A university laboratory wants to print plastic on large workpieces and upright faces, where a gantry printer cannot tilt its nozzle. It needs a floor-mounted six-axis industrial arm with a filament print head, painted yellow so that people see it move. Between print jobs the same arm carries other tools.

Filament must reach the head by a gentle path in every pose, and the operator must be able to see it and rethread it. The arm reaches between walls that it has just printed, so the forearm and wrist have to be slim. Power and control come from a separate cabinet with six servo amplifiers. Cost matters in the ordinary way: this is a middle-priced machine, and a laboratory technician services it.

| Need | Target or limit |
|---|---|
| Load on the tool face, head included | 10 kg, centre of gravity up to 100 mm off the face |
| Reach, base axis to wrist centre | 1,430 mm |
| Travel | base ±150°, forearm roll ±160°, wrist bend ±100°, tool roll ±300° |
| Top speed | 150°/s on the three main axes, 220°/s on the three wrist axes |
| Repeatability | 0.3 mm |
| Wrist, held straight, and front 300 mm of the forearm, without tool and leads | within 220 x 140 mm |
| Mass, with mounting plate | 200 kg at most |
| Runaway of a main axis at full speed and load | stopped mechanically; only cheap stop pieces may suffer |
| Protection | IP54 |
| Supply | three-phase 200 V |
| Filament | 1.75 mm, melted at 210 °C |
| Floor fixing | four M16 bolts on a 250 mm square |
| Tool face | ISO 9409-1-50-4-M6 |
| Volume | 300 a year |

## Design

**What the shoulder must hold**

The reach sets the links. I put the shoulder 150 mm ahead of the base axis and 410 mm up, make the upper arm 600 mm long, and set the forearm 195 mm off the elbow axis and 655 mm along. Stretched out, that is 150 + 600 + √(195² + 655²) = 1,433 mm. The elbow must fold up 73° to get there, so I give it 75°.

The worst steady load is the stretched arm held level. With estimated masses, the moments about the shoulder are 19 kg at 0.3 m, 23 kg at 0.62 m, 16 kg at 1.0 m, 3.6 kg at 1.33 m and the 10 kg load at 1.47 m: 55 kg m, or about 545 N m. A 2 kW servo of 6.4 N m through a 121:1 cycloidal reducer is good for 580 N m rated and 1,450 N m peak. On these estimates only 35 N m is spare, before the leads, so no link beyond the shoulder may be iron.

The elbow motor could sit at the shoulder and work through a parallel link. It weighs 3.6 kg, so that would save 3.6 × 9.81 × 0.6 = 21 N m, and cost a second link with its bearings. I leave it at the elbow. There the moment is about 180 N m, against 240 N m rated from a 1 kW motor and 107:1.

The base axis carries no weight moment, but all the leads have to pass through it. A motor on the axis would block them, so the 2 kW motor stands 110 mm aside. It drives an 86-tooth gear from 24 teeth, on a hollow 32.54:1 reducer with a 44 mm cable tube. The forearm roll is laid out the same way: 400 W, 76:1 in all, and a 25 mm tube. The shoulder and elbow need no hollow, because there the leads loop past outside.

Reducers decide the repeatability. One arc minute of lost motion at the base is 0.42 mm at full reach. The first gear pair, with 0.16 mm of nominal backlash at 86 mm radius, adds only 0.16 / 86 / 32.54 × 1,433 = 0.08 mm. I use cycloidal units on the first four axes; their lost motion is still to be agreed with the supplier.

**Getting filament past the wrist**

The filament should drop straight down the tool axis, so that axis must be hollow and open above. A forked wrist would need a second cheek outside the wrist's 49 mm radius. With the drives reaching 144 mm out on one side and a 15 mm cheek on the other, it would be 208 mm wide: just inside the 220 allowed, but closed on the side where the operator threads the filament. I carry the wrist on one cheek only. The far side stays open, and the operator sees the filament enter a 12 mm guide.

The wrist motors could sit behind the elbow and drive through concentric shafts, but those would fill the tube that the leads need. They go in the forearm. Across it, a 200 W motor with brake and shaft is 130 mm long. With two 5 mm walls, the 41 mm that must stay free beside the tool axis and the wrist's 49 mm radius, that makes 230 mm: too wide for the front one. To share one design of drive, both lie lengthwise, one behind the other. Each turns a mitre pair and a 6 mm toothed belt. One belt drives the bend axis through a hollow 50:1 strain-wave unit, 92:1 in all. The other turns a shaft through the middle of that unit, then a bevel pair and a second unit, 73:1 in all.

The load bends the wrist with 10 × 9.81 × 0.186 = 18 N m, about 20 with the wrist's own weight, against 25 rated. At the 48 N m peak the belt pulls 48 / 50 / 0.021 = 46 N.

**Links, and how they are made**

At 300 a year, sand casting suits hollow links with bosses; die-casting tools would not pay. The pedestal is cast iron and the turret ductile iron, where weight costs no holding torque. Upper arm, elbow, forearm root, forearm and wrist are A356, and these five are heat treated to T6 before machining. Each needs draft, a parting through an axis, cores with firm prints, and about 3 mm on most machined faces.

The upper arm is a closed beam with 9 mm walls. At its 118 x 74 mm waist the section modulus is about 80 cm³, so even the full peak of 1,450 N m would give 18 MPa, against some 60 MPa in fatigue. Stiffness sets the wall, not strength.

The spur gears and the wrist's bevel pair are carburised 16MnCr5; shafts and cable tubes are C45. Flat covers are laser-cut sheet, and most small head pieces are milled 6061. The six servos come with brake and absolute encoder, and with an oil seal, since every shaft stands in grease.

**When the control fails**

The base and elbow meet S355 posts with polyurethane sleeves. The base post has a 21 mm shank, which bends fully at 21³/6 × 355 MPa / 40 mm = 13.7 kN, rising to some 18 kN as it hardens. The drive's peak pushes with 1,225 / 0.13 = 9.4 kN. The post is pressed in and is drawn out by its thread.

At the shoulder a steel band on the arm swings between the two ends of a cradle on the turret, with a 10 mm pad at each end. At the drive's peak its two 10 mm dowels see 1,450 / 0.097 = 14.9 kN, or 95 MPa in shear. The new stop's 5,050 N m, worked out below, would make that 331 MPa, so they must grow.

**The print head**

A small stepper gives 0.15 N m on a 9 mm wheel: 33 N of feed. A sprung idler presses the filament on the wheel, and the stepper does the loading, because there is no release lever. Feeder, heat sink and hot end form one unit on two screws and a dowel.

**Leads, assembly and service**

All leads are robot leads rated for 360° of twist a metre. I leave 0.55 m free at the base, which is 165 / 0.55 = 300° a metre, and 0.53 m at the forearm roll, which is 340° a metre. The head's leads hang outside the wrist and end in a spiral cord that pays out as the tool turns.

The base reducer goes under the turret first, and both are lowered on the pedestal and screwed from below. Shoulder drive and upper arm follow. Elbow and forearm are built aside, and the forearm is bolted on from behind through the open elbow drum. The side cover opens both belts. The battery that keeps the encoders' turn counts is changed with the control on; otherwise the axes are zeroed again with pins in reamed holes.

**Against the brief**

- Load: not shown for holding, with only about 6% spare at the shoulder, on estimated masses without the leads; to be weighed and tested. Above 580 N m the ratio must rise, and above 600 N m the reducer must grow too.
- Reach: met, 1,433 mm against 1,430.
- Travel: met by the joints, with ±165°, ±180°, ±115° and ±360° against ±150°, ±160°, ±100° and ±300°; the head's hanging leads are to be tested at the ends.
- Speed: geared for 173°/s or more on the main axes and 250°/s or more on the wrist. The motors then turn at 3,170 to 4,130 rpm, above their rated 3,000, so this is to be tested.
- Repeatability: not shown. One arc minute at the base alone exceeds 0.3 mm when the approach reverses, so the lost motion must be agreed first, then the arm tested.
- Slimness: met with the wrist straight, 193 x 120 mm of 220 x 140.
- Mass: not shown; 160 kg on the estimate, and 26 kg for the mounting plate, against 200; to be weighed with the hood and the new stops.
- Runaway: missed at the shoulder and base. I estimate that the band and pads absorb 160 J of the 237 J at 150°/s and full load, so a crash above four fifths of that speed does harm, and a slower one too if the drive still pushes. Crushable steel pieces on a shorter band must replace the pads and take 237 × (173 / 150)² = 315 J, because a runaway can reach the geared speed, plus the work of 1,450 + 545 = 1,995 N m from drive and weight while they give; they and the dowels are to be worked out and crash-tested. About the base the moving masses make 73 kg m² and the motor's rotor, through its gearing, some 14 more: about 480 J at the geared 190°/s. While the drive pushes, the post has at most 18 − 9.4 = 8.6 kN left and would need 56 mm, more than its 40 mm lever, so it must be stronger. The elbow's posts are to be worked out likewise, and both axes crash-tested.
- IP54: to be tested on the arm; missed at the head, which is bare, so its 210 °C heater block can burn the operator. It needs a closed hood with filtered air that leaves only the nozzle's tip to touch; sealing and cooling are to be tested, and the head grows wider, so its spiral cord must be made longer to wind round it.
- Supply and tool face: met, with 200 V servos and four M6 on a 50 mm circle.
- Floor fixing: met at the foot, with four M16 on a 250 mm square, but not at the floor. A mounting plate of the foot's size would have no room for anchor bolts, so it measures 420 x 420 mm and has holes for four of M16 on a 370 mm square. The new shoulder stop must give at least 10 mm at its 97 mm radius under an even force, so that it pushes with no more than 315 / 0.103 + 1,995 = 5,050 N m. If all of that tips the plate about its edge, the two anchors 395 mm away hold 5,050 / 0.395 / 2 = 6.4 kN each. Which anchors suit the platform, and whether the buyer accepts their wider square, is still open, and the model doesn't have them. Hood and new stops together may add 200 − 186 = 14 kg at most, and less if the arm weighs more than estimated.
- Filament: 1.75 mm fits; melting at 210 °C with 40 W, rethreading without a release lever, and the free loop in every pose, are to be tested.
- Cost: not costed, which must be done before release. The volume suits the processes.
- Colour: met, turret and arm are yellow.

Three more points stay open. The three wrist axes have no hard stops and rely on the controller; an overrun can tear leads, so stops or safety-rated limits must be added. The head's leads can snag and need a sprung holder, not yet drawn. The cycloidal reducers' seats follow no one catalogue and must be checked against the supplier's drawing before patterns are cut.

The model that follows still has the old shoulder stop, the weak base post and the bare head. I will not release it until all three are put right.

design.py (build123d, millimetres) builds the pieces and their assembly, and ends with product, the parts list, where each made piece names the folder of its shop programs. Its other words: bodies: what moves as one, the first standing still; joins: how the copies of a body hold; joints: a tree, each at 0 in the pose drawn; stops: copies that meet at the end of a range; couples: gears, screws, belts and cables; springs: their two ends; cables: drawn only; order: each copy with the way it comes from, and how far; show: about six seconds of the product at work; stands: false if it is held, hung or bolted down; mounted: what a wall, door or bench holds; yearly: how many are made in a year; spec: the ratings, loads, sizes and flows of such a product; drives: what moves each axis; tools: tool points with their payload; tolerances: datums, sizes and fits that matter, by piece. Part 1 of 6:

FILE: design.py
"""Six-axis industrial arm, 10 kg at 1430 mm, with a hollow one-sided wrist and a filament print head."""

from functools import cache
from math import acos, asin, atan2, cos, degrees, hypot, pi, radians, sin, sqrt, tan
from typing import NamedTuple

from build123d import *


PX, NX, PY, NY, PZ, NZ = (Vector(v) for v in ((1, 0, 0), (-1, 0, 0), (0, 1, 0), (0, -1, 0), (0, 0, 1), (0, 0, -1)))
STANDING = (Align.CENTER, Align.CENTER, Align.MIN)
PITCH = {3: 0.5, 4: 0.7, 5: 0.8, 6: 1, 8: 1.25, 10: 1.5, 12: 1.75, 16: 2}  # ISO 261, coarse
CLEAR = {3: 3.4, 4: 4.5, 5: 5.5, 6: 6.6, 8: 9, 10: 11, 16: 18}  # ISO 273
HEAD_D = {3: 5.5, 4: 7, 5: 8.5, 6: 10, 8: 13, 10: 16, 12: 18, 16: 24}  # ISO 4762
KEY_AF = {3: 2.5, 4: 3, 5: 4, 6: 5, 8: 6, 10: 8, 12: 10, 16: 14}
STOCK = 3  # machining allowance on castings
DRAFT = 1.5
PRINT = 22  # a core reaches so far out of its casting
LEAD_IN, RAMP = 0.5, 2
EDGE_BREAK = 0.3  # on cut edges that a hand meets
FLOAT = 0.3  # behind a bearing that floats
FACE_SEAL = {1.5: 1.15, 2: 1.5}  # O-ring cord: depth of its recess
GROOVE_W = {1.5: 1.984, 2: 3.175}  # O-ring cord: width of its groove, which is the cutter's


class Holes(NamedTuple):
    """Like holes: their mouths, the way that the mouths look, diameter and full depth."""

    at: list
    out: Vector
    d: float
    depth: float
    kind: str = "drill"  # or tap, ream
    through: bool = False
    bore: tuple = (0, 0)  # counterbore or spot face: diameter, depth
    sink: float = 0  # countersink, 90 degrees
    fine: float = 0  # pitch, if not coarse
    point: float = 140  # of the drill

    @property
    def pitch(self):
        return (self.fine or PITCH[self.d]) if self.kind == "tap" else 0

    @property
    def drilled(self):
        """How deep the drill's full diameter goes."""
        return self.depth + ((3.6 if self.through else 2.5) * self.pitch or (1 if self.through or self.kind == "ream" else 0))


class Seat(NamedTuple):
    """A round machined face or recess: middle of its mouth, diameter, depth, and the hole that was there before."""

    at: tuple
    out: Vector
    d: float
    depth: float = 0
    cored: float = 0
    fit: bool = False  # H7, with a lead-in
    over: float = 0  # metal above the mouth


class Ramp(NamedTuple):
    """A lead-in of 30 degrees at the mouth of a bore that an O-ring enters."""

    at: tuple
    out: Vector
    d: float


class Groove(NamedTuple):
    """A round groove in a face: middle of its mouth, mean diameter, width and depth."""

    at: tuple
    out: Vector
    d: float
    width: float
    depth: float


class Pocket(NamedTuple):
    """A flat machined floor: its level along out, its outline on the other two axes, and the metal above it."""

    level: float
    out: Vector
    outline: list
    over: float = STOCK
    rim: float = 0  # metal lies only so far inside the outline; 0: all over


def polar(r, angle, u=0, v=0):
    return u + r * cos(radians(angle)), v + r * sin(radians(angle))


def spots(out, level, points):
    """Points (u, v) on the other two axes, at a level along the axis of out."""
    return [(level, u, v) if out.X else (u, level, v) if out.Y else (u, v, level) for u, v in points]


def circle(pcd, count, start=0, u=0, v=0):
    return [polar(pcd / 2, start + 360 * k / count, u, v) for k in range(count)]


def grid(us, vs):
    return [(u, v) for u in us for v in vs]


def oblong(u0, u1, v0, v1, r=0):
    """Outlines are corners (u, v), or (u, v, radius) where they are rounded."""
    return [(u0, v0, r), (u1, v0, r), (u1, v1, r), (u0, v1, r)]


def dowel_seats(out, level, places, d, depth):
    """A reamed hole, and a slot that points at it, so that the dowels' spacing may scatter."""
    hole, slot = (Vector(at) for at in places)
    along = (slot - hole).normalized()
    outline = [(*tuple(slot + along * u + PZ.cross(along) * v)[:2], r) for u, v, r in oblong(-d / 2 - 2, d / 2 + 2, -d / 2, d / 2, d / 3)]
    return [Holes(spots(out, level, places[:1]), out, d, depth, "ream"), Pocket(level - depth * out.Z, out, outline, depth)]


def both_sides(half):
    return half + [(-p[0], *p[1:]) for p in reversed(half)]


def inset(outline, by):
    """The outline moved inward."""
    sense = 1 if sum(a[0] * b[1] - b[0] * a[1] for a, b in zip(outline, outline[1:] + outline[:1])) > 0 else -1
    moved = []
    for before, here, after in zip(outline[-1:] + outline[:-1], outline, outline[1:] + outline[:1]):
        p, r = Vector(here[:2]), here[2] if len(here) > 2 else 0
        a, b = (p - Vector(before[:2])).normalized(), (Vector(after[:2]) - p).normalized()
        q = p + PZ.cross(a + b) * (sense * by / (1 + a.dot(b)))
        moved.append((q.X, q.Y, r and max(r - (by if sense * a.cross(b).Z > 0 else -by), 0)))
    return moved


def tapped(out, level, points, m, depth, **more):
    return Holes(spots(out, level, points), out, m, depth, "tap", **more)


def clearing(out, level, points, m, depth, **more):
    return Holes(spots(out, level, points), out, CLEAR[m], depth, through=True, **more)


def ports(out, level, points, depth):
    """Spot-faced ports for DIN 908 M10x1 plugs."""
    return tapped(out, level, points, 10, depth, through=True, bore=(18, 3), fine=1)


def vent(out, level, point, depth):
    """Old grease leaves here, on the reducer's far side from its port, at a DIN 906 M10x1 plug"""
    return tapped(out, level, [point], 10, depth, through=True, fine=1)


def ring_groove(at, out, bore, cord):
    return Groove(at, out, bore + cord, GROOVE_W[cord], FACE_SEAL[cord])


def earth_tap(out, level, point):
    """An M4 earth stud on a bare spot face"""
    return tapped(out, level, [point], 4, 10, bore=(14, 2))


def zero_hole(out, level, point, depth=8, through=False):
    """One of the two reamed holes that a mastering gauge's pins join when the axis stands at zero."""
    return Holes(spots(out, level, [point]), out, 4, depth, "ream", through)


# ---------------------------------------------------------------- axes and pose
SHOULDER_Z, SHOULDER_Y = 410, -150
ARM_L = 600
ELBOW_OFFSET = 195
FOREARM_L = 655
DRUM_ORIGIN = 700  # of the elbow housing, on J4, from the wrist centre
SWING, LEAN, TILT, TWIST = 7, 42.5, 8, 30  # turret on the foot, upper arm from upright, forearm from plumb, head about J6
PAD_T = 19.05  # the platform's mounting pad

TURRET = Pos(0, 0, PAD_T)
BASE = TURRET * Rot(0, 0, -SWING)
ARM = TURRET * Pos(0, SHOULDER_Y, SHOULDER_Z) * Rot(LEAN, 0, 0)
ELBOW = ARM * Pos(0, 0, ARM_L) * Rot(-LEAN - TILT, 0, 0)
FORE = ELBOW * Pos(0, -ELBOW_OFFSET, -FOREARM_L)
ROLL = FORE * Pos(0, 0, DRUM_ORIGIN)
WRIST = FORE * Rot(TILT, 0, 0)
HEAD = WRIST * Rot(0, 0, TWIST)


# ---------------------------------------------------------------- bought drives
class Servo(NamedTuple):
    frame: float
    body: float
    cap_d: float
    cap: float
    pilot: float
    pilot_h: float
    pcd: float
    screw: int
    flange: float
    shaft: float
    shaft_l: float
    key: tuple  # DIN 6885: width, length, depth in the shaft
    end_screw: int
    plugs: tuple  # power, encoder: thread, distance from the flange


SERVO_2000 = Servo(130, 216, 112, 50, 110, 5, 145, 8, 12, 22, 55, (6, 32, 3.5), 8, ((20, 137), (16, 243)))
SERVO_1000 = Servo(80, 126, 74, 34, 70, 3, 90, 6, 8, 19, 35, (6, 25, 3.5), 6, ((17, 44), (8, 141)))
SERVO_400 = Servo(60, 108, 54, 22, 50, 3, 70, 4, 7, 14, 30, (5, 20, 3), 5, ((12, 99), (8, 119)))
SERVO_200 = Servo(60, 80, 60, 20, 50, 3, 70, 4, 7, 11, 30, (4, 8, 2.5), 0, ((12, 66), (8, 90)))
RATING_PLATE, BRAKE_SEAM = oblong(-18, 18, -109, -72, 1), -68  # on the elbow motor
SQUARE_PLUGS = (17, 8)  # these have a square elbow
MOTOR_JOURNAL, OIL_SEAL_OVER, OIL_SEAL_W = 5, 16, 7  # every shaft stands in grease, so the motors have oil seals: journal and seal over the shaft's diameter, width


class Cyclo(NamedTuple):
    """Cycloidal reducer; lengths run from the carrier's face toward the input."""

    od: float
    flange: tuple
    body: float
    length: float
    carrier: float
    case_ring: tuple  # bolt circle, count, first angle
    case_screw: int
    carrier_ring: tuple
    carrier_screw: int
    bore: float  # of the input sleeve; 0 for a solid input gear
    input_d: float
    input_end: float
    groove: float  # of the O-ring


# The reducers have the sizes of the joints and the ratings of their class; they follow no one catalogue
J1_UNIT = Cyclo(222, (8, 63), 180, 73, 150, (198, 8, 0), 10, (118, 12, 15), 10, 54, 90, 95, 68)
J2_UNIT = Cyclo(172, (26, 44), 140, 68, 118, (156, 16, 11.25), 8, (92, 12, 0), 10, 0, 40, 140, 56)
J3_UNIT = Cyclo(136, (23, 39), 110, 61, 90, (123, 16, 11.25), 6, (68, 12, 0), 8, 0, 28, 118.5, 50)
J4_UNIT = Cyclo(146, (24, 40), 110, 54, 88, (132, 8, 22.5), 6, (72, 8, 0), 6, 33, 60, 69, 15)
OUTPUT_SEAL_Z, OUTPUT_SEAL_W, DRAIN_D, DRAIN_RING = 8.5, 7, 8, 20
SEAL_GRIP = (1.6, 0.4)  # on the diameter: lip, rim (DIN 3760)

# Hollow strain-wave unit, size 20, at J5 and J6, ordered with a free output spigot and a pin hole; lengths run from its seat, flange and face toward the output, depth and hub end away from it
WAVE_OD, WAVE_FLANGE, WAVE_BODY, WAVE_DEPTH, WAVE_FACE, WAVE_L = 95, 8, 74, 25.5, 19, 51.5
WAVE_OUTPUT_D, WAVE_BORE, WAVE_SHAFT, WAVE_HUB, WAVE_HUB_END = 62, 21, 26, 34, 31.5
WAVE_PILOT, WAVE_OUTPUT_TAP, WAVE_HUB_TAP, WAVE_HOLE, WAVE_CASE_PCD, WAVE_CLOCK = 3, 6, 4.5, 3.5, 84, 15
WAVE_CASE_RING, WAVE_OUTPUT_RING, WAVE_HUB_RING = circle(WAVE_CASE_PCD, 12, WAVE_CLOCK), circle(46, 8), circle(27.5, 6)
WAVE_SPIGOT, WAVE_DOWEL, WAVE_DOWEL_ANGLE = WAVE_PILOT + 0.5, (4, 10), 202.5
WAVE_DOWEL_AT = polar(WAVE_OUTPUT_RING[0][0], WAVE_DOWEL_ANGLE)

POST_D, POST_DEPTH, BUFFER = 30, 35, (16, 32, 22)  # sleeve: bore, outside, length
POST_HEIGHTS, POST_SHANKS, POST_COLLAR, POST_ROOT = (54, 40, 40), (21, 17), (34, 1.5), 2  # J1, then J3
POST_TIGHT = (0.03, 0.05)  # in the iron pedestal; in the aluminium arm, which widens more as it warms

# ---------------------------------------------------------------- pedestal
FOOT, FOOT_T, FOOT_R, FOOT_BOLTS = 304, 24, 26, grid((-125, 125), (-125, 125))
FOOT_DOWELS = grid((-92, 92), (-138,))
DECK_Z, J1_FACE, DECK_UNDER = 200, 196, 176
CONE = [(0, 10), (149, 10), (149, FOOT_T), (141, FOOT_T, 7), (117, DECK_Z + STOCK, 8), (0, DECK_Z + STOCK)]
CONE_ROOM = [(0, -STOCK), (133, -STOCK), (108, DECK_UNDER, 14), (20, DECK_UNDER), (19, DECK_Z + PRINT), (0, DECK_Z + PRINT)]
PANEL_Y, PANEL_BOX_W, PANEL_BOX_H = 165, 208, 192
PANEL_WINDOW = oblong(-78, 78, 42, 168, 14)
PANEL_SCREWS = grid((-88, 88), (40, 105, 170)) + grid((-30, 30), (33, 177))
STOP_PIN_AT, STOP_BOSS = (0, 138), oblong(-44, 44, 90, 163, 24)
POST_RIB, POST_RIB_Y = both_sides([(18, 159, 4), (30, 180)]), 104  # under the post's socket
J1_TUBE_D, J1_TUBE_SEAT, J1_TUBE_Z, DECK_RING = 50, 48, J1_FACE - FACE_SEAL[2], 76

FOOT_HOLES = clearing(PZ, FOOT_T + 2, FOOT_BOLTS, 16, FOOT_T + 2, bore=(34, 2))
J1_CARRIER_HOLES = clearing(NZ, DECK_UNDER, circle(*J1_UNIT.carrier_ring), 10, J1_FACE - DECK_UNDER, bore=(20, 2))
PANEL_TAPS = tapped(PY, PANEL_Y, PANEL_SCREWS, 5, 11)
J1_POST_SEAT = Seat((*STOP_PIN_AT, DECK_Z), PZ, POST_D, POST_DEPTH + 0.5, fit=True)
FOOT_CLIP_TAP = tapped(NZ, DECK_UNDER, [(25, 82)], 6, 10, bore=(14, 2))
FOOT_EARTH_TAP = earth_tap(NZ, DECK_UNDER, (58, 62))
DRAIN_X, DRAIN_Z, DRAIN_R = -121, 186, 31
J1_VENT = vent(NX, DRAIN_X, (0, DRAIN_Z), 12)
FOOT_DRAIN = tapped(PY, PANEL_Y, [(0, 8)], 10, 10, fine=1)  # water leaves the foot here
PEDESTAL_SIDE_HOLES = [J1_VENT, Holes([(DRAIN_X, 0, DRAIN_Z)], NX, DRAIN_D, -DRAIN_R - DRAIN_X, point=118),
                       Holes([(-DRAIN_R, 0, J1_TUBE_Z)], PZ, DRAIN_D - 1, J1_TUBE_Z - DRAIN_Z + DRAIN_D / 4, point=118), zero_hole(NX, -123, (0, 166)),
                       Holes(FOOT_DRAIN.at, PY, DRAIN_D, 36, through=True, point=118), FOOT_DRAIN._replace(point=118)]
PEDESTAL_CUTS = [
    Pocket(0, NZ, oblong(-160, 160, -160, 180, 10), rim=115),
    *dowel_seats(NZ, 0, FOOT_DOWELS, 12, 11),
    Seat((0, 0, DECK_Z), PZ, 340, cored=38, over=STOCK),
    Seat((0, 0, DECK_Z), PZ, J1_UNIT.carrier, DECK_Z - J1_FACE, 38, True),
    Seat((0, 0, J1_FACE), PZ, DECK_RING + 4, FACE_SEAL[2], 38),
    Seat((0, 0, J1_TUBE_Z), PZ, J1_TUBE_SEAT, J1_TUBE_Z - DECK_UNDER + 1, 38, True),
    Pocket(PANEL_Y, PY, oblong(-112, 112, -8, 200, 10), rim=55),
    FOOT_HOLES, J1_CARRIER_HOLES, PANEL_TAPS, J1_POST_SEAT, FOOT_CLIP_TAP, FOOT_EARTH_TAP, *PEDESTAL_SIDE_HOLES,
]

# ---------------------------------------------------------------- turret
J1_MODULE, J1_PINION_Z, J1_GEAR_Z = 2, 24, 86
J1_MOTOR_ANGLE = 22.5
J1_MOTOR_XY = polar(J1_MODULE * (J1_PINION_Z + J1_GEAR_Z) / 2, J1_MOTOR_ANGLE)
TURRET_Z, J1_SEAL_Z, ROOF_Z, J1_MOTOR_Z = J1_FACE + J1_UNIT.flange[1], 317, 333, 345
TURRET_RING = [(0, TURRET_Z - 6), (120, TURRET_Z - 6), (120, 280, 3), (112, 284, 4), (104, ROOF_Z - 4, 14), (0, ROOF_Z - 1)]
J1_BEARING, J1_BEARING_Z = (60, 78, 10), 307.5  # 6812, on the centre gear's hub
TURRET_ROOM = [(0, TURRET_Z - PRINT - 3), (87, TURRET_Z - PRINT), (87, 284), (93, 288, 3), (93, J1_SEAL_Z, 5), (50, J1_SEAL_Z, 3), (48, J1_BEARING_Z - STOCK), (36, J1_BEARING_Z - STOCK), (36, J1_SEAL_Z - 2),
               (22, J1_SEAL_Z), (22, ROOF_Z - 2), (36, ROOF_Z - 2, 3), (37, ROOF_Z + PRINT + 8), (0, ROOF_Z + PRINT + 10)]
MOTOR_BOX, MOTOR_BOX_X = oblong(-29, 113, 264, J1_MOTOR_Z + 6, 11), 168
PINION_ROOM = [(0, 276), (31, 276, 4), (31, 286), (50, 290, 8), (50, J1_MOTOR_Z - 4), (0, J1_MOTOR_Z - 4)]
BARREL_ROOM = [(0, -97), (66, -97), (67, -72), (67, -46), (72, -40, 4), (72, 4, 10), (52, 8), (52, 33), (51, 55), (0, 55)]
BARREL_D, BARREL_X, J2_MOTOR_X, J2_FACE, J2_PORT_X = 176, -72, 30, -116, -18
MOTOR_PAD, MOTOR_PAD_X = 134, 15
PILLAR = [(-60, 272), (-148, 272, 5), (-156, 294, 5), (-205, 345), (SHOULDER_Y, SHOULDER_Z), (-68, 390), (-52, 326, 0)]
PILLAR_X = (-68, 17)
PILLAR_WINDOW, PILLAR_WINDOW_X = [(-170, 274), (-150, 293, 6), (-104, 293, 6), (-104, 328, 6), (-180, 328, 10), (-228, 312)], [(-58, -36), (-28, -7)]
STOP_LUG, STOP_LUG_W = oblong(-143, -116, 232, 285, 7), 28
CRADLE_ANGLES, CRADLE_R, CRADLE_X = (231, 334), 112, -90  # the ends of the cradle stop J2
CLIP_PAD_X, CLIP_PAD_Y, CLIP_PAD_Z = -72, (-12, 46), 335
EYE_X, EYE_T, EYE_R, EYE_Z, EYE_HOLE = (-63, 0), 14, 19, 513, 16


def motor_ring(servo, u=0, v=0):
    return circle(servo.pcd, 4, 45, u, v)


J1_CASE_TAPS = tapped(NZ, TURRET_Z, circle(*J1_UNIT.case_ring), 10, 17)
J1_MOTOR_TAPS = tapped(PZ, J1_MOTOR_Z, motor_ring(SERVO_2000, *J1_MOTOR_XY), 8, 15)
J2_CASE_TAPS = tapped(NX, BARREL_X, circle(*J2_UNIT.case_ring, SHOULDER_Y, SHOULDER_Z), 8, 15)
J2_MOTOR_TAPS = tapped(PX, J2_MOTOR_X, motor_ring(SERVO_2000, SHOULDER_Y, SHOULDER_Z), 8, 15)
J1_PORT = ports(NX, -107, [(14, 302)], 16)
J2_PORT = ports(PZ, SHOULDER_Z + BARREL_D / 2, [(J2_PORT_X, SHOULDER_Y)], 22)
TURRET_ZEROS = [hole._replace(sink=hole.d + 2 * LEAD_IN) for hole in (zero_hole(NX, -120, (0, 269)), zero_hole(PY, SHOULDER_Y + 86.5, (-60, SHOULDER_Z)))]
EYE_HOLES = Holes([(BARREL_X, SHOULDER_Y, EYE_Z)], NX, EYE_HOLE, 82, through=True)
TURRET_CLIP_TAP = tapped(PZ, CLIP_PAD_Z, [(-58, 3)], 6, 10)
HARNESS_POST_TAP = tapped(PZ, J1_MOTOR_Z - 1, [(-23, 90)], 6, 10)
TURRET_EARTH_TAP = tapped(PZ, CLIP_PAD_Z, [(-60, 34)], 4, 8)
J1_BEARING_TOP = J1_BEARING_Z + J1_BEARING[2] + FLOAT
TURRET_ROOF_SEATS = [
    Seat((0, 0, J1_BEARING_Z), NZ, 102, cored=72, over=STOCK),
    Seat((0, 0, J1_BEARING_Z), NZ, J1_BEARING[1], J1_BEARING_TOP - J1_BEARING_Z, 44, True),
    Seat((0, 0, J1_BEARING_TOP), NZ, 72, J1_SEAL_Z + 9 - J1_BEARING_TOP, 44, True),
    Seat((0, 0, J1_SEAL_Z + 9), NZ, J1_TUBE_D + 4, 6, 44),
]
TURRET_CUTS = [
    Seat((0, 0, TURRET_Z), NZ, 228, cored=174, over=STOCK + 2),
    Seat((0, 0, TURRET_Z), NZ, J1_UNIT.body, 29, 174, True),
    Ramp((0, 0, TURRET_Z), NZ, J1_UNIT.body),
    Pocket(J1_MOTOR_Z, PZ, oblong(24, 176, -36, 120, 10), 7),
    Seat((*J1_MOTOR_XY, J1_MOTOR_Z), PZ, SERVO_2000.pilot, 6, 0, True),
    Pocket(CLIP_PAD_Z, PZ, oblong(CLIP_PAD_X - 6, -46, CLIP_PAD_Y[0] - 10, CLIP_PAD_Y[1] + 10, 10), 5),
    Seat(HARNESS_POST_TAP.at[0], PZ, 22, over=5),
    *TURRET_ROOF_SEATS,
    Seat((BARREL_X, SHOULDER_Y, SHOULDER_Z), NX, BARREL_D + 1, cored=134, over=BARREL_X - CRADLE_X),
    Seat((BARREL_X, SHOULDER_Y, SHOULDER_Z), NX, J2_UNIT.body, 26, 134, True),
    Ramp((BARREL_X, SHOULDER_Y, SHOULDER_Z), NX, J2_UNIT.body),
    Seat((J2_MOTOR_X, SHOULDER_Y, SHOULDER_Z), PX, 188, cored=104, over=STOCK),
    Seat((J2_MOTOR_X, SHOULDER_Y, SHOULDER_Z), PX, SERVO_2000.pilot, 7, 104, True),
    EYE_HOLES, J1_CASE_TAPS, J1_MOTOR_TAPS, J2_CASE_TAPS, J2_MOTOR_TAPS, J1_PORT, J2_PORT, *TURRET_ZEROS, TURRET_CLIP_TAP, HARNESS_POST_TAP, TURRET_EARTH_TAP,
]

# ---------------------------------------------------------------- upper arm
# Rows along the arm: station, outer x, inner x, width
ARM_ROWS = [(0, -194, -120, 162), (75, -201, -122, 150), (150, -205, -123, 141), (225, -206, -124, 134), (300, -205, -124, 127),
            (375, -201, -123, 120), (450, -190, -116, 118), (525, -172, -103, 123), (ARM_L, -158, -95, 134)]
ARM_WALL, ARM_CROWN, ARM_EDGE = 9, 3, 13
ARM_HUBS = [(0, 172, -200, -110, 120, -138), (ARM_L, 144, -165, -88, 96, -112)]  # station, diameter, outer x, inner x, well, its floor
J3_FACE = -93
BAND_R, BAND_X, BAND_HALF = (89, 105), (-110, -73), 38
BAND_SCREWS, BAND_DOWELS = ([polar(sum(BAND_R) / 2, 90 + a) for a in angles] for angles in ((-30, 0, 30), (-18, 18)))  # the dowels take the blow
BAND_DOWEL = (10, 32)
STOP_PAD, STOP_PAD_R, STOP_PAD_T = both_sides([(20, 30), (71, 52, 10), (67, 124)]), (107, 118), (30, POST_DEPTH + 7)
CLIP_BOSSES = [(-211, 170), (-211, 330)]  # face x, station
CLIP_Y = -8
J3_STOPS = [polar(92, 270 + a, 0, ARM_L) for a in (-30, 30)]
HUB_COVER_RINGS = [circle(well + 22, 6, 0, 0, z) for z, _, _, _, well, _ in ARM_HUBS]

J2_CARRIER_HOLES = clearing(NX, ARM_HUBS[0][5], circle(*J2_UNIT.carrier_ring), 10, 22, bore=(21, 2))
J3_CARRIER_HOLES = clearing(NX, ARM_HUBS[1][5], circle(*J3_UNIT.carrier_ring, 0, ARM_L), 8, 19, bore=(17, 2))
BAND_TAPS = tapped(PX, BAND_X[0], BAND_SCREWS, 6, 17)
BAND_DOWEL_HOLES = Holes(spots(PX, BAND_X[0], BAND_DOWELS), PX, BAND_DOWEL[0], BAND_DOWEL[1] / 2, "ream")
HUB_COVER_TAPS = [tapped(NX, hub[2], ring, 4, 10) for hub, ring in zip(ARM_HUBS, HUB_COVER_RINGS)]
J3_POST_SEATS = [Seat((ARM_HUBS[1][3], *at), PX, POST_D, POST_DEPTH + 0.5, fit=True) for at in J3_STOPS]
ARM_FACES = [(J2_FACE, 0, 0), (J3_FACE, 0, ARM_L)]
ARM_VENTS = [vent(NX, hub[5], (0, z), x - FACE_SEAL[2] - hub[5]) for hub, (x, _, z) in zip(ARM_HUBS, ARM_FACES)]
ARM_ZEROS = [zero_hole(PY, d / 2, (inner - 8, z)) for z, d, _, inner, _, _ in ARM_HUBS]
ARM_EARTH_TAP = tapped(NX, -205, [(-25, 250)], 4, 9, through=True, bore=(14, 2))
CLIP_TAPS = [tapped(NX, x, [(CLIP_Y, z)], 6, 11) for x, z in CLIP_BOSSES]
UPPER_ARM_CUTS = [
    *(Seat((hub[3], 0, hub[0]), PX, 2 * r + 8, over=STOCK + 2) for hub, r in zip(ARM_HUBS, STOP_PAD_R)),
    Seat((ARM_HUBS[0][3], 0, 0), PX, J2_UNIT.carrier, ARM_HUBS[0][3] - J2_FACE, fit=True),
    Seat((ARM_HUBS[1][3], 0, ARM_L), PX, J3_UNIT.carrier, ARM_HUBS[1][3] - J3_FACE, fit=True),
    *(Seat(at, PX, DRAIN_RING + 4, FACE_SEAL[2]) for at in ARM_FACES),
    *(Seat((x, 0, z), NX, d, cored=well, over=STOCK + 3) for z, d, x, _, well, _ in ARM_HUBS),
    *(Pocket(x, NX, oblong(-26, 42, z - 17, z + 17, 10), STOCK + 1) for x, z in CLIP_BOSSES),
    J2_CARRIER_HOLES, J3_CARRIER_HOLES, BAND_TAPS, BAND_DOWEL_HOLES, *J3_POST_SEATS, *HUB_COVER_TAPS, *CLIP_TAPS, *ARM_VENTS, *ARM_ZEROS, ARM_EARTH_TAP,
]

# ---------------------------------------------------------------- elbow housing
ELBOW_MODULE, J3_PINION_Z, J3_GEAR_Z, J4_PINION_Z, J4_GEAR_Z = 1.5, 26, 68, 22, 62
J3_AT, J3_MOTOR_ANGLE = (ELBOW_OFFSET, FOREARM_L - DRUM_ORIGIN), 115
J3_MOTOR_AT = polar(ELBOW_MODULE * (J3_PINION_Z + J3_GEAR_Z) / 2, J3_MOTOR_ANGLE, *J3_AT)
J4_MOTOR_Y = ELBOW_MODULE * (J4_PINION_Z + J4_GEAR_Z) / 2
NOSE_Z, J4_FACE, LEDGE_Z, DRUM_TOP, DRUM_R = -134, -108, -22, 50, 111
DRUM = [(0, NOSE_Z - STOCK - 1), (68, NOSE_Z - STOCK + 1), (70, -128), (80, -126, 4), (82, -112, 10), (92, -44, 6), (DRUM_R, -26, 4), (DRUM_R, DRUM_TOP + 2), (0, DRUM_TOP + 5)]
DRUM_ROOM = [(0, NOSE_Z - PRINT - 2), (52, NOSE_Z - PRINT), (52, -81), (75, -81), (76, LEDGE_Z + STOCK), (98, LEDGE_Z + STOCK), (98, DRUM_TOP + PRINT), (0, DRUM_TOP + PRINT + 3)]
J3_BARREL_X, J3_MOTOR_X, J3_FLOOR_X = J3_FACE + J3_UNIT.flange[1], 60, 44
J3_BARREL = [(0, J3_BARREL_X - STOCK), (70, J3_BARREL_X - STOCK), (72, 0), (65, J3_MOTOR_X + STOCK, 9), (0, J3_MOTOR_X + STOCK)]
J3_ROOM = [(0, J3_BARREL_X - PRINT), (51, J3_BARREL_X - PRINT), (52, J3_BARREL_X), (52, J3_FLOOR_X - STOCK), (0, J3_FLOOR_X - STOCK)]
ELBOW_WEB, ELBOW_WEB_HALF = [(50, -106), (190, -100), (190, 16), (96, 36, 10), (50, 36)], 44
WEB_HOLLOW = [(100, -90, 6), (126, -90, 6), (117, -52, 5), (104, -52, 5)]
WEB_ROOM = [(-32, -10, 6), (42, -10, 6), (42, 33, 6), (2, 33, 6), (-6, 20, 6), (-32, 20, 6)]
STOP_RIBS = [[polar(66, a, *J3_AT), (*polar(104, a, *J3_AT), 3), (*polar(104, a + 14 * back, *J3_AT), 6), polar(66, a + 20 * back, *J3_AT)] for a, back in ((117, 1), (233, -1))]  # they meet the J3 posts
STOP_RIB_X = -68
MARK_PAD = oblong(2, 28, -113, -32, 4)
GLAND_AT, GLAND_X, GLAND_ROOT_X = (60, 9), -108, -50
GLAND_CORE = 30  # the boss is cast hollow, as thick as the drum's wall
J4_COVER_RING, LID_RING, J4_COVER_PILOT, J4_COVER_SEAL = circle(184, 6), circle(209, 8, 22.5), 158, 171
BRACKET_SCREWS, GUARD_SCREWS = [(106, -12), (106, 28)], [(222, -84), (240, -62)]

J3_CASE_TAPS = tapped(NX, J3_BARREL_X, circle(*J3_UNIT.case_ring, *J3_AT), 6, 16)
J3_MOTOR_TAPS = tapped(PX, J3_MOTOR_X, motor_ring(SERVO_1000, *J3_MOTOR_AT), 6, 10)
J4_CASE_TAPS = tapped(PZ, J4_FACE + J4_UNIT.flange[0], circle(*J4_UNIT.case_ring), 6, 16)
J4_COVER_TAPS = tapped(PZ, LEDGE_Z, J4_COVER_RING, 5, 11.5)
LID_TAPS = tapped(PZ, DRUM_TOP, LID_RING, 4, 10)
BRACKET_TAPS = tapped(PX, J3_MOTOR_X, BRACKET_SCREWS + GUARD_SCREWS, 5, 11.5)
GLAND_TAP = tapped(NX, GLAND_X, [GLAND_AT], 36, 50, through=True, fine=1.5)
J4_PORT = ports(NY, -90, [(0, -63)], 15)
J3_PORT = ports(PY, ELBOW_OFFSET + 72, [(-8, J3_AT[1])], 20)
J4_VENT = vent(NX, -83.5, (0, -111), 28.5)
J4_ZERO_AT = (73, -10)
ELBOW_ZEROS = [zero_hole(PZ, J3_AT[1] + 71, (-30, ELBOW_OFFSET)), zero_hole(NZ, -128, J4_ZERO_AT)]
ELBOW_EARTH_TAP = earth_tap(NX, -ELBOW_WEB_HALF, (112, -32))
ELBOW_HOUSING_CUTS = [
    Seat((0, 0, DRUM_TOP), PZ, 226, cored=196, over=14),
    Seat((0, 0, LEDGE_Z), PZ, 195, cored=152, over=STOCK),
    Seat((0, 0, J4_FACE + J4_UNIT.flange[0]), PZ, 149, cored=104, over=STOCK),
    Seat((0, 0, J4_FACE + J4_UNIT.flange[0]), PZ, J4_UNIT.body, 38, 104, True),
    Ramp((0, 0, J4_FACE + J4_UNIT.flange[0]), PZ, J4_UNIT.body),
    Seat((0, 0, LEDGE_Z), PZ, J4_COVER_SEAL + 3, FACE_SEAL[1.5], 152),
    Seat((0, 0, LEDGE_Z - FACE_SEAL[1.5]), PZ, J4_COVER_PILOT, 4, 152, True),
    Seat((0, J4_MOTOR_Y, LEDGE_Z), PZ, 42, 30),
    Seat((0, 0, NOSE_Z), NZ, 144, cored=104, over=STOCK + 1),
    Seat((0, 0, NOSE_Z), NZ, 120, 12.5, 104, True),
    Seat((J3_BARREL_X, *J3_AT), NX, 146, cored=104, over=J3_BARREL_X - STOP_RIB_X),
    Seat((J3_BARREL_X, *J3_AT), NX, J3_UNIT.body, 24, 104, True),
    Ramp((J3_BARREL_X, *J3_AT), NX, J3_UNIT.body),
    Seat((J3_BARREL_X + 24, *J3_AT), NX, 108, 71, 104),
    Seat((J3_FLOOR_X, *J3_AT), NX, 108, over=STOCK),
    Seat((J3_FLOOR_X, *J3_AT), NX, 37, 9.4, fit=True),  # bearing 6904, which floats
    Seat((J3_FLOOR_X + 9.4, *J3_AT), NX, 31, 1),
    Pocket(J3_MOTOR_X, PX, oblong(96, 266, -116, 70, 10)),
    Seat((J3_MOTOR_X, *J3_MOTOR_AT), PX, SERVO_1000.pilot, 4, 0, True),
    Seat((J3_MOTOR_X - 4, *J3_MOTOR_AT), PX, 48, 42),
    Seat((GLAND_X, *GLAND_AT), NX, 68, over=STOCK),
    J3_CASE_TAPS, J3_MOTOR_TAPS, J4_CASE_TAPS, J4_COVER_TAPS, LID_TAPS, BRACKET_TAPS, GLAND_TAP, J4_PORT, J3_PORT, J4_VENT, *ELBOW_ZEROS, ELBOW_EARTH_TAP,
]

# ---------------------------------------------------------------- elbow lid
LID_H, LID_WALL = 22, 7
LID = [(0, -STOCK), (DRUM_R, -STOCK), (DRUM_R - 0.5, 9, 2), (99, 9, 3), (94, LID_H, 10), (0, LID_H)]
LID_ROOM = [(0, -STOCK), (96, -STOCK), (89, LID_H - LID_WALL, 6), (0, LID_H - LID_WALL)]
LID_GLANDS, LID_GLAND = grid((56, -56), (-4,)), (32, 23, 38, 30)  # thread, bore, across flats, height
LID_PAD, LID_PAD_Z = oblong(-38, 38, J4_MOTOR_Y - 38, J4_MOTOR_Y + 38, 17), LID_H + 1
LID_HOLES = clearing(PZ, 9, LID_RING, 4, 9, bore=(9, 1))
LID_GLAND_TAPS = tapped(PZ, LID_H, LID_GLANDS, LID_GLAND[0], LID_WALL, through=True, fine=1.5, bore=(46, 1.5))
ELBOW_LID_CUTS = [
    Seat((0, 0, 0), NZ, 226, cored=190, over=STOCK), Pocket(LID_PAD_Z, PZ, inset(LID_PAD, -4)),
    Pocket(-0.5, PZ, oblong(-31, 31, J4_MOTOR_Y - 31, J4_MOTOR_Y + 31, 7), LID_PAD_Z + 0.5), LID_HOLES, LID_GLAND_TAPS,
]

# ---------------------------------------------------------------- forearm; its origin is the wrist centre
BOX_OUT, BOX_IN, BOX_HALF, CHEEK_X, CHEEK_R, EDGE_R = -143, -41, 59, -59, 55, 4
NECK_MARK = oblong(50, 82, 551, 562, 2)
STEP_Z, SEAM_Z, ROOT_TOP, NECK_R = 121, 378, 564, 64
ROOT_WALL, ROOT_FLOOR, ROOT_ROOF = 7, 12, 20
NECK_ARC = 99  # to each side
SCOOP = [(BOX_IN, SEAM_Z - 10), (BOX_IN, 400, 36), (76, 495), (76, SEAM_Z - 10)]
SCOOP_INSIDE = [(BOX_IN - ROOT_WALL, SEAM_Z - 10), (BOX_IN - ROOT_WALL, 404, 40), (72, 502), (72, SEAM_Z - 10)]
SCOOP_HOLE_AT, SCOOP_HOLE, HEAD_LOOM_D = (33, -24), 30, 8
FOREARM_SIDE = [(BOX_IN, SEAM_Z + 4), (BOX_IN, STEP_Z), (CHEEK_X, STEP_Z), (CHEEK_X, -66), (-80, -66), (-115, -22, 70), (BOX_OUT, 92, 240), (BOX_OUT, SEAM_Z + 4)]
COVER_X, RAIL_X, END_WALL_Z = -118, -101, 357
BAY = [(-48, 31.5, 2), (-53, 33), (-53, 51, 5), (-91, 51, 5), (-91, 31.5), (RAIL_X - 2, 31.5), (RAIL_X - 2, 40), (-112, 40)]  # half the room in the box
BAY_Z, CHEEK_ROOM = 130, both_sides([(24, 52, 8), (48, 62, 10), (48, 134)])
MOTOR_WAY = [(x, y, r) for y, x, r in both_sides([(38, -114, 4), (38, -98, 5), (32, -90, 5), (32, -48, 4)])]
ROOT_COVER_X, ROOT_COVER, ROOT_WINDOW = -141, oblong(-42, 42, 406, 512, 6), oblong(-29, 29, 419, 499, 10)  # over the J6 motor's plugs
ROOT_COVER_SCREWS = grid((-36, 36), (412, 459, 506))
SIDE_PANEL, SIDE_PANEL_H = oblong(-112, -47, 164, 348, 4), 0.8
COVER_OUTLINE = both_sides([(34, -33, 33), (51, 130, 200), (51, 356, 24)])
COVER_NOSE_D = 78  # where the cover's seat stands out of the taper, it is faced right to its edge
SIDE_WINDOW = both_sides([(23.5, -23, 23), (42, 130, 190), (42, 347, 10)])
HATCH, HATCH_WINDOW, HATCH_X, HATCH_T = oblong(-50, 50, 164, 348, 5), oblong(-33.5, 33.5, 178, 334, 10), -43.6, 2.28
HATCH_SCREWS = grid((-43, 43), (172, 256, 340))
COVER_SCREWS = [(0, -28), (0, 351.5)] + both_sides([(32.5, 5), (40, 76), (46.5, 150), (46.5, 235), (46.5, 320)])
SEAM_SCREWS, SEAM_DOWELS = grid((-126, -62), (-44, 44)), [(-128, 25), (-90, -47)]
ROLL_RING, ROLL_PILOT, ROLL_SEAL = circle(72, 8, 22.5), 50, (86, 2)  # the O-ring lies outside the screws
J5_SEAT, J5_ZERO_AT = -72.5, (0, 61.5)
DRIVE_X, BELT_PITCH, BELT_W, DRIVE_TEETH = -80, 3, 6, 24  # HTD 3M
J5_TEETH, J5_BELT, J6_TEETH, J6_BELT = 44, 145, 30, 246
PLATE_T, PLATE_SLOTS = 3.04, grid((-36.5, 36.5), (-14, 2))
STEP_X, STEP_T, STEP_COVER, STEP_SCREWS = -61.5, 2.28, oblong(-56, 56, 90.5, 122.5, 2), grid((-44, 44), (115,))
STEP_WINDOW = oblong(-28, 28, 98, 115, 7)  # for the belt gauge
# The flat covers are screwed down on metal; closed-cell CR foam in a recess round each window seals them with little force
FOAM_T, FOAM_SET = 2, 1.35
STEP_RECESS, HATCH_RECESS, ROOT_RECESS = inset(STEP_WINDOW, -5.5), inset(HATCH_WINDOW, -6), inset(ROOT_WINDOW, -4)


def pitch_r(teeth):
    return teeth * BELT_PITCH / (2 * pi)


def belt_centres(belt, teeth):
    free = BELT_PITCH * (belt - (teeth + DRIVE_TEETH) / 2) / 4
    return free + sqrt(free**2 - (pitch_r(teeth) - pitch_r(DRIVE_TEETH)) ** 2 / 2)


DRIVE_Z = [belt_centres(J5_BELT, J5_TEETH), belt_centres(J6_BELT, J6_TEETH)]

ROLL_TAPS = tapped(PZ, ROOT_TOP, ROLL_RING, 6, 14)
ROOT_PILLAR_HOLE = clearing(PZ, ROOT_TOP, [(-88, 16)], 5, ROOT_ROOF, sink=11.2)
ROOT_COVER_TAPS = tapped(NX, ROOT_COVER_X, ROOT_COVER_SCREWS, 3, 6.2, through=True)
SEAM_HOLES = clearing(NZ, SEAM_Z, SEAM_SCREWS, 8, ROOT_FLOOR + 1)
SEAM_ACCESS = Holes(spots(PZ, ROOT_TOP, SEAM_SCREWS), PZ, 0, 0, bore=(15, ROOT_TOP - SEAM_Z - ROOT_FLOOR + 1))
FOREARM_ROOT_CUTS = [
    Pocket(SEAM_Z, NZ, oblong(-150, -34, -66, 66, 10), 4),
    Pocket(ROOT_TOP, PZ, oblong(-150, 70, -70, 70, 10), 4),
    Seat((0, 0, ROOT_TOP), PZ, ROLL_PILOT, 5, fit=True),
    Seat((0, 0, ROOT_TOP - 5), PZ, 36, ROOT_ROOF - 4), ring_groove((0, 0, ROOT_TOP), PZ, *ROLL_SEAL),
    Seat((*SCOOP_HOLE_AT, 446), NZ, SCOOP_HOLE, 40, over=2),
    *dowel_seats(NZ, SEAM_Z, SEAM_DOWELS, 6, 8),
    Pocket(ROOT_COVER_X, NX, inset(ROOT_COVER, -1)), Pocket(ROOT_COVER_X + FOAM_SET, NX, ROOT_RECESS, FOAM_SET), Pocket(BOX_OUT + ROOT_WALL + 1.5, NX, ROOT_WINDOW, 6),
    ROLL_TAPS, ROOT_PILLAR_HOLE, SEAM_HOLES, SEAM_ACCESS, ROOT_COVER_TAPS, zero_hole(PZ, NECK_MARK[2][1], J4_ZERO_AT, 11, True),
]
SEAM_TAPS = tapped(PZ, SEAM_Z, SEAM_SCREWS, 8, 16)
J5_CASE_TAPS = tapped(PX, J5_SEAT, WAVE_CASE_RING, 3, 9)
HATCH_TAPS = tapped(PX, HATCH_X, HATCH_SCREWS, 3, 9.4, through=True)
COVER_TAPS = tapped(NX, COVER_X, COVER_SCREWS, 4, 9.5)
RAIL_TAPS = tapped(NX, RAIL_X, [(y, z + dz) for z in DRIVE_Z for y, dz in PLATE_SLOTS], 4, 10, through=True)
FORE_EARTH_TAP = tapped(NX, RAIL_X, [(-36.5, 270)], 4, 10, through=True)
STEP_TAPS = tapped(PX, STEP_X, STEP_SCREWS, 6, 8.5, through=True)
# The belts run dry, so the cheek's three ports end blind in bosses, and no grease reaches the belts through them
CHEEK_PORTS = [port._replace(through=False) for port in (ports(NY, -BOX_HALF, [(-87, 135)], 12.5), ports(NY, -57, [(-97, 64), (-84, 36)], 12.5))]
PORT_BOSS_D, PORT_BOSS_Y = 20, -37
FOREARM_CUTS = [
    Pocket(SEAM_Z, PZ, oblong(-150, -34, -66, 66, 10), 4),
    Pocket(COVER_X, NX, COVER_OUTLINE, COVER_X - BOX_OUT, rim=14),
    Seat((COVER_X, 0, 0), NX, COVER_NOSE_D, cored=60, over=STOCK + 1),
    Pocket(RAIL_X, NX, SIDE_WINDOW, RAIL_X - COVER_X, rim=35),
    Pocket(STEP_X, PX, oblong(-74, 74, 90, STEP_Z + 2, 10), BOX_IN - STEP_X),
    Pocket(STEP_X - FOAM_SET, PX, STEP_RECESS, FOAM_SET), Pocket(STEP_X - 10, PX, STEP_WINDOW, 10),
    Seat((CHEEK_X + 0.2, 0, 0), PX, 140, cored=WAVE_BODY - 2 * STOCK, over=1),  # takes off what a casting stands proud under the wrist
    Seat((CHEEK_X, 0, 0), PX, WAVE_OD + 2, CHEEK_X - J5_SEAT, WAVE_BODY - 2 * STOCK, over=1),
    Seat((J5_SEAT, 0, 0), PX, WAVE_BODY, WAVE_DEPTH + 0.5, 42, True),
    Seat((J5_SEAT - WAVE_DEPTH - 0.5, 0, 0), PX, 46, 3.5, 42),
    Pocket(HATCH_X, PX, HATCH, 4), Pocket(HATCH_X - FOAM_SET, PX, HATCH_RECESS, FOAM_SET, rim=10),
    Holes(spots(PZ, SEAM_Z, SEAM_DOWELS), PZ, 6, 9, "ream"),
    SEAM_TAPS, J5_CASE_TAPS, HATCH_TAPS, COVER_TAPS, RAIL_TAPS, FORE_EARTH_TAP, STEP_TAPS, *CHEEK_PORTS, zero_hole(PX, CHEEK_X, J5_ZERO_AT, 7),
]

# Side cover: its back as (x, z)
GASKET_T, GASKET_SET = 1, 0.85
COVER_SEAT, COVER_WALL, COVER_GRIP = COVER_X - GASKET_SET, 4, 3.5
COVER_BACK = [(-127.5, -40), (-133, 0, 120), (BOX_OUT - 1, 120, 300), (BOX_OUT - 1, 365)]
COVER_HOLES = clearing(NX, BOX_OUT - 1, COVER_SCREWS, 4, COVER_SEAT - BOX_OUT + 1, bore=(10, COVER_SEAT - BOX_OUT + 1 - COVER_GRIP))
# Each counterbore opens to the cover's side in a notch with flanks at 60 degrees, so it leaves no knife edge
NOTCH_R, NOTCH_WAYS = COVER_HOLES.bore[0] / 2, [degrees(atan2(0 if y else z, y)) for y, z in COVER_SCREWS]
COVER_NOTCHES = [Pocket(COVER_SEAT - COVER_GRIP, NX, [(*corner, NOTCH_R) for corner in circle(6 * NOTCH_R, 3, way + 180, *polar(NOTCH_R, way, *at))], COVER_HOLES.bore[1]) for at, way in zip(COVER_SCREWS, NOTCH_WAYS)]
SIDE_COVER_CUTS = [Pocket(COVER_SEAT, PX, oblong(-58, 58, -40, 362, 10)), *COVER_NOTCHES, COVER_HOLES]

# ---------------------------------------------------------------- wrist; its origin is the wrist centre
DISC_R, DISC_X, RING_R, RING_Z = 57, (-58, -33), 49, (-59.5, -21)
DISC_MARK = oblong(-57, -45, 50, 67, 3)
J5_FACE, J6_SEAT = J5_SEAT + WAVE_FACE, RING_Z[0]
WRIST_FLOOR, WRIST_ROOF, CROSS_BEARING_X, BEVEL_ROOM_D = -42.5, -24.5, -49.5, 69
CAP_R, CAP_X, CAP_FOOT_X, CAP_FOOT_Z, CAP_FOOT_HALF, CAP_SCREWS = 55, -24, 8, -7, 44, [polar(48, a) for a in range(-10, 191, 25)]
GUIDE_D, GUIDE_SEAT, GUIDE_TOP, GUIDE_TUBE, GUIDE_BORE = 32, 26, -9, 15, 12
CAP_FORK_R = GUIDE_D / 2 + 0.5
WRIST_PORT_AT, GREASE_WAY = (-20, -41), (29, 14)  # a way leads past the J6 unit from the port, and another to the vent: y, diameter
CAP_FOOT_SCREWS, CAP_FOOT_SEAT = grid((-14,), (-38.5, 38.5)), RING_Z[1] + GASKET_SET
BEVEL_WINDOW = oblong(DISC_X[1], -19.6, -36, 36, 6.5)
CROSS_SEAL, CROSS_SEAL_X = (10, 17, 3), CROSS_BEARING_X - 3.2
J5_FACE_RINGS, J6_SEAT_RING = ((34, 1.5), (54, 1.5)), (WAVE_BODY, 1.5)  # O-rings inside and outside J5's screws, and round the J6 unit

J5_OUTPUT_RING = [(y, z) for y, z in WAVE_OUTPUT_RING if z > RING_Z[1]]  # the ring hides the eighth
J5_OUTPUT_HOLES = clearing(NX, J5_FACE, J5_OUTPUT_RING, 4, 7)
J5_OUTPUT_SINKS = Holes(spots(PX, WRIST_FLOOR, J5_OUTPUT_RING), PX, 0, 0, bore=(8, 4.3))

CAP_TAPS = tapped(PX, DISC_X[1], CAP_SCREWS, 3, 8)
J6_CASE_TAPS = tapped(NZ, J6_SEAT, WAVE_CASE_RING, 3, 9)
J5_DOWEL_HOLE = Holes([(J5_FACE, *WAVE_DOWEL_AT)], NX, WAVE_DOWEL[0], WAVE_DOWEL[1] / 2, "ream")
CROSS_SEAL_SEAT = Seat((CROSS_BEARING_X, 0, 0), PX, CROSS_SEAL[1], CROSS_BEARING_X - CROSS_SEAL_X, fit=True)
CAP_FOOT_TAPS = tapped(PZ, RING_Z[1], CAP_FOOT_SCREWS, 3, 7)
# The bevel gears dip in fluid grease, filled with the vent open. Lip seals on cross shaft and guide, O-rings at both units, the foot's gasket and sealant under the cap's arch close their room
WRIST_PORT, WRIST_VENT = ports(NY, -RING_R, [WRIST_PORT_AT], 16), vent(PY, RING_R, WRIST_PORT_AT, 16)
J6_ZERO = zero_hole(PY, RING_R, (0, -52))  # its gauge goes to the flange's pin hole
WRIST_BODY_CUTS = [
    Pocket(J6_SEAT, NZ, oblong(-54, 54, -54, 54, 10), 4),
    Seat((0, 0, J6_SEAT), NZ, WAVE_BODY + 4, FACE_SEAL[1.5], WAVE_BODY - 2 * STOCK),
    Seat((0, 0, J6_SEAT + FACE_SEAL[1.5]), NZ, WAVE_BODY, WRIST_ROOF - J6_SEAT - FACE_SEAL[1.5], WAVE_BODY - 2 * STOCK, True),
    Seat((0, 0, WRIST_ROOF), NZ, WAVE_BODY - 4, over=2),
    Seat((0, 0, WRIST_ROOF), NZ, GUIDE_SEAT, 5, fit=True),
    Seat((DISC_X[0], 0, 0), NX, 2 * DISC_R + 4, over=4),
    Seat((DISC_X[0], 0, 0), NX, WAVE_BODY + 2, J5_FACE - WAVE_PILOT - DISC_X[0]),
    Seat((J5_FACE - WAVE_PILOT, 0, 0), NX, WAVE_OUTPUT_D, WAVE_PILOT, fit=True),
    Groove((J5_FACE, 0, 0), NX, WAVE_SHAFT - 2, 3.969, 1.5),  # clears the end of the unit's shaft
    *(ring_groove((J5_FACE, 0, 0), NX, *ring) for ring in J5_FACE_RINGS),
    Pocket(RING_Z[1], PZ, oblong(DISC_X[1] + 3, 62, -68, 68, 10), 4),
    Pocket(RING_Z[1], PZ, oblong(DISC_X[1], DISC_X[1] + 22, -72, 72, 10), DISC_R - RING_Z[1], rim=4),
    Pocket(RING_Z[1] - 5, PZ, BEVEL_WINDOW, 5),
    Seat((WRIST_FLOOR, 0, 0), PX, 30, 1, over=1),
    Seat((WRIST_FLOOR - 1, 0, 0), PX, 22, WRIST_FLOOR - 1 - CROSS_BEARING_X, fit=True),
    CROSS_SEAL_SEAT, Holes([(J5_FACE, 0, 0)], NX, 14, 4, through=True),
    J5_OUTPUT_HOLES, J5_OUTPUT_SINKS, J5_DOWEL_HOLE, CAP_TAPS, CAP_FOOT_TAPS, J6_CASE_TAPS, WRIST_PORT, WRIST_VENT, J6_ZERO, zero_hole(NX, DISC_MARK[0][0], J5_ZERO_AT, 12, True),
]
CAP_HOLES = clearing(PX, CAP_X, CAP_SCREWS, 3, CAP_X - DISC_X[1], bore=(6.5, 3))
CAP_FOOT_HOLES = clearing(PZ, CAP_FOOT_Z, CAP_FOOT_SCREWS, 3, CAP_FOOT_Z - CAP_FOOT_SEAT, bore=(6.5, 4))
WRIST_CAP_CUTS = [
    Pocket(DISC_X[1], NX, oblong(-62, 62, -30, 62, 10)),
    Seat((DISC_X[1], 0, 0), NX, BEVEL_ROOM_D, 5.5),
    Pocket(CAP_FOOT_SEAT, NZ, oblong(-42, 16, -62, 62, 10), STOCK + 1),
    Pocket(CAP_FOOT_Z + 4, NZ, oblong(-CAP_FORK_R, CAP_FOOT_X + 20, -CAP_FORK_R, CAP_FORK_R, CAP_FORK_R - 0.5), CAP_FOOT_Z + 4 - RING_Z[1]),
    CAP_HOLES, CAP_FOOT_HOLES,
]


# ---------------------------------------------------------------- gears and shafts
PLAY, TIGHT, JOURNAL_TIGHT = 0.04, 0.06, 0.02  # off a spigot in its seat; on a pressed seat; on a bearing's journal (m5)
BACKLASH = 0.08  # off each tooth
KEYWAY_H = {2: 1, 3: 1.4, 4: 1.8, 5: 2.3, 6: 2.8}  # DIN 6885, depth in the hub


class Spur(NamedTuple):
    module: float
    teeth: int
    span: tuple
    blank: list
    key: int = 0
    holes: tuple = ()


def tip_r(module, teeth):
    return module * (teeth / 2 + 1)


def broken(profile, *which, by=LEAD_IN):
    """The profile with those corners chamfered."""
    chamfered = []
    for k, here in enumerate(profile):
        sides = [Vector(profile[(k + step) % len(profile)]) - Vector(here) for step in (-1, 1)]
        chamfered += [tuple(Vector(here) + side.normalized() * by)[:2] for side in sides] if k in which else [here]
    return chamfered


def pinion(servo, module, teeth, width, hub):
    start, end, bore, tip = servo.pilot_h + 1, servo.shaft_l + 0.5, servo.shaft / 2, tip_r(module, teeth)
    return Spur(module, teeth, (end - width, end), broken([(bore, start), (hub / 2, start), (hub / 2, end - width), (tip, end - width), (tip, end), (bore, end)], 0, 1, 4), servo.key[0])


def sleeve_screw(unit):
    return 6 if unit is J1_UNIT else 4


def sleeve_ring(unit):
    return circle(unit.input_d - 2 * sleeve_screw(unit), 6)


def centre_gear(unit, module, teeth, width, bearing):
    """It lies on z = 0, on the reducer's input sleeve; its hub runs in a second bearing."""
    bore, seat, tip, top, screw = unit.bore / 2, unit.input_d / 2, tip_r(module, teeth), width - 2.5, sleeve_screw(unit)
    hub, end = (bearing[0] + JOURNAL_TIGHT) / 2, top + 1 + bearing[2]
    blank = broken([(bore, 0), (seat, 0), (seat, -2.5), (tip, -2.5), (tip, top), (hub + 1.5, top), (hub + 1.5, top + 1), (hub, top + 1), (hub, end), (bore, end)], 2, 3, 4, 8)
    return Spur(module, teeth, (-2.5, top), blank, holes=(clearing(PZ, top, sleeve_ring(unit), screw, top, bore=(HEAD_D[screw] + 1, screw + 0.5)),))


J1_PINION = pinion(SERVO_2000, J1_MODULE, J1_PINION_Z, 22, 38)
J3_PINION = pinion(SERVO_1000, ELBOW_MODULE, J3_PINION_Z, 16, 32)
J4_PINION = pinion(SERVO_400, ELBOW_MODULE, J4_PINION_Z, 14, 26)
J4_BEARING, J4_BEARING_Z, THIN_BALLS = (40, 52, 7), -29.5, 28  # 6808
J1_GEAR = centre_gear(J1_UNIT, J1_MODULE, J1_GEAR_Z, 18, J1_BEARING)
J4_GEAR = centre_gear(J4_UNIT, ELBOW_MODULE, J4_GEAR_Z, 11, J4_BEARING)
J3_TIP, J3_JOURNAL = tip_r(ELBOW_MODULE, J3_GEAR_Z), 20
J3_GEAR = Spur(ELBOW_MODULE, J3_GEAR_Z, (0, 14), broken([(J3_JOURNAL / 2, 0), (J3_TIP, 0), (J3_TIP, 14), (15.5, 14), (15.5, 18.5), (J3_JOURNAL / 2, 18.5)], 0, 1, 2), 6)
J3_KEY, J3_KEY_AT, J2_SET_SCREW = (6, 14, 3.5), J3_UNIT.input_end + 9, J2_PORT_X - J2_FACE
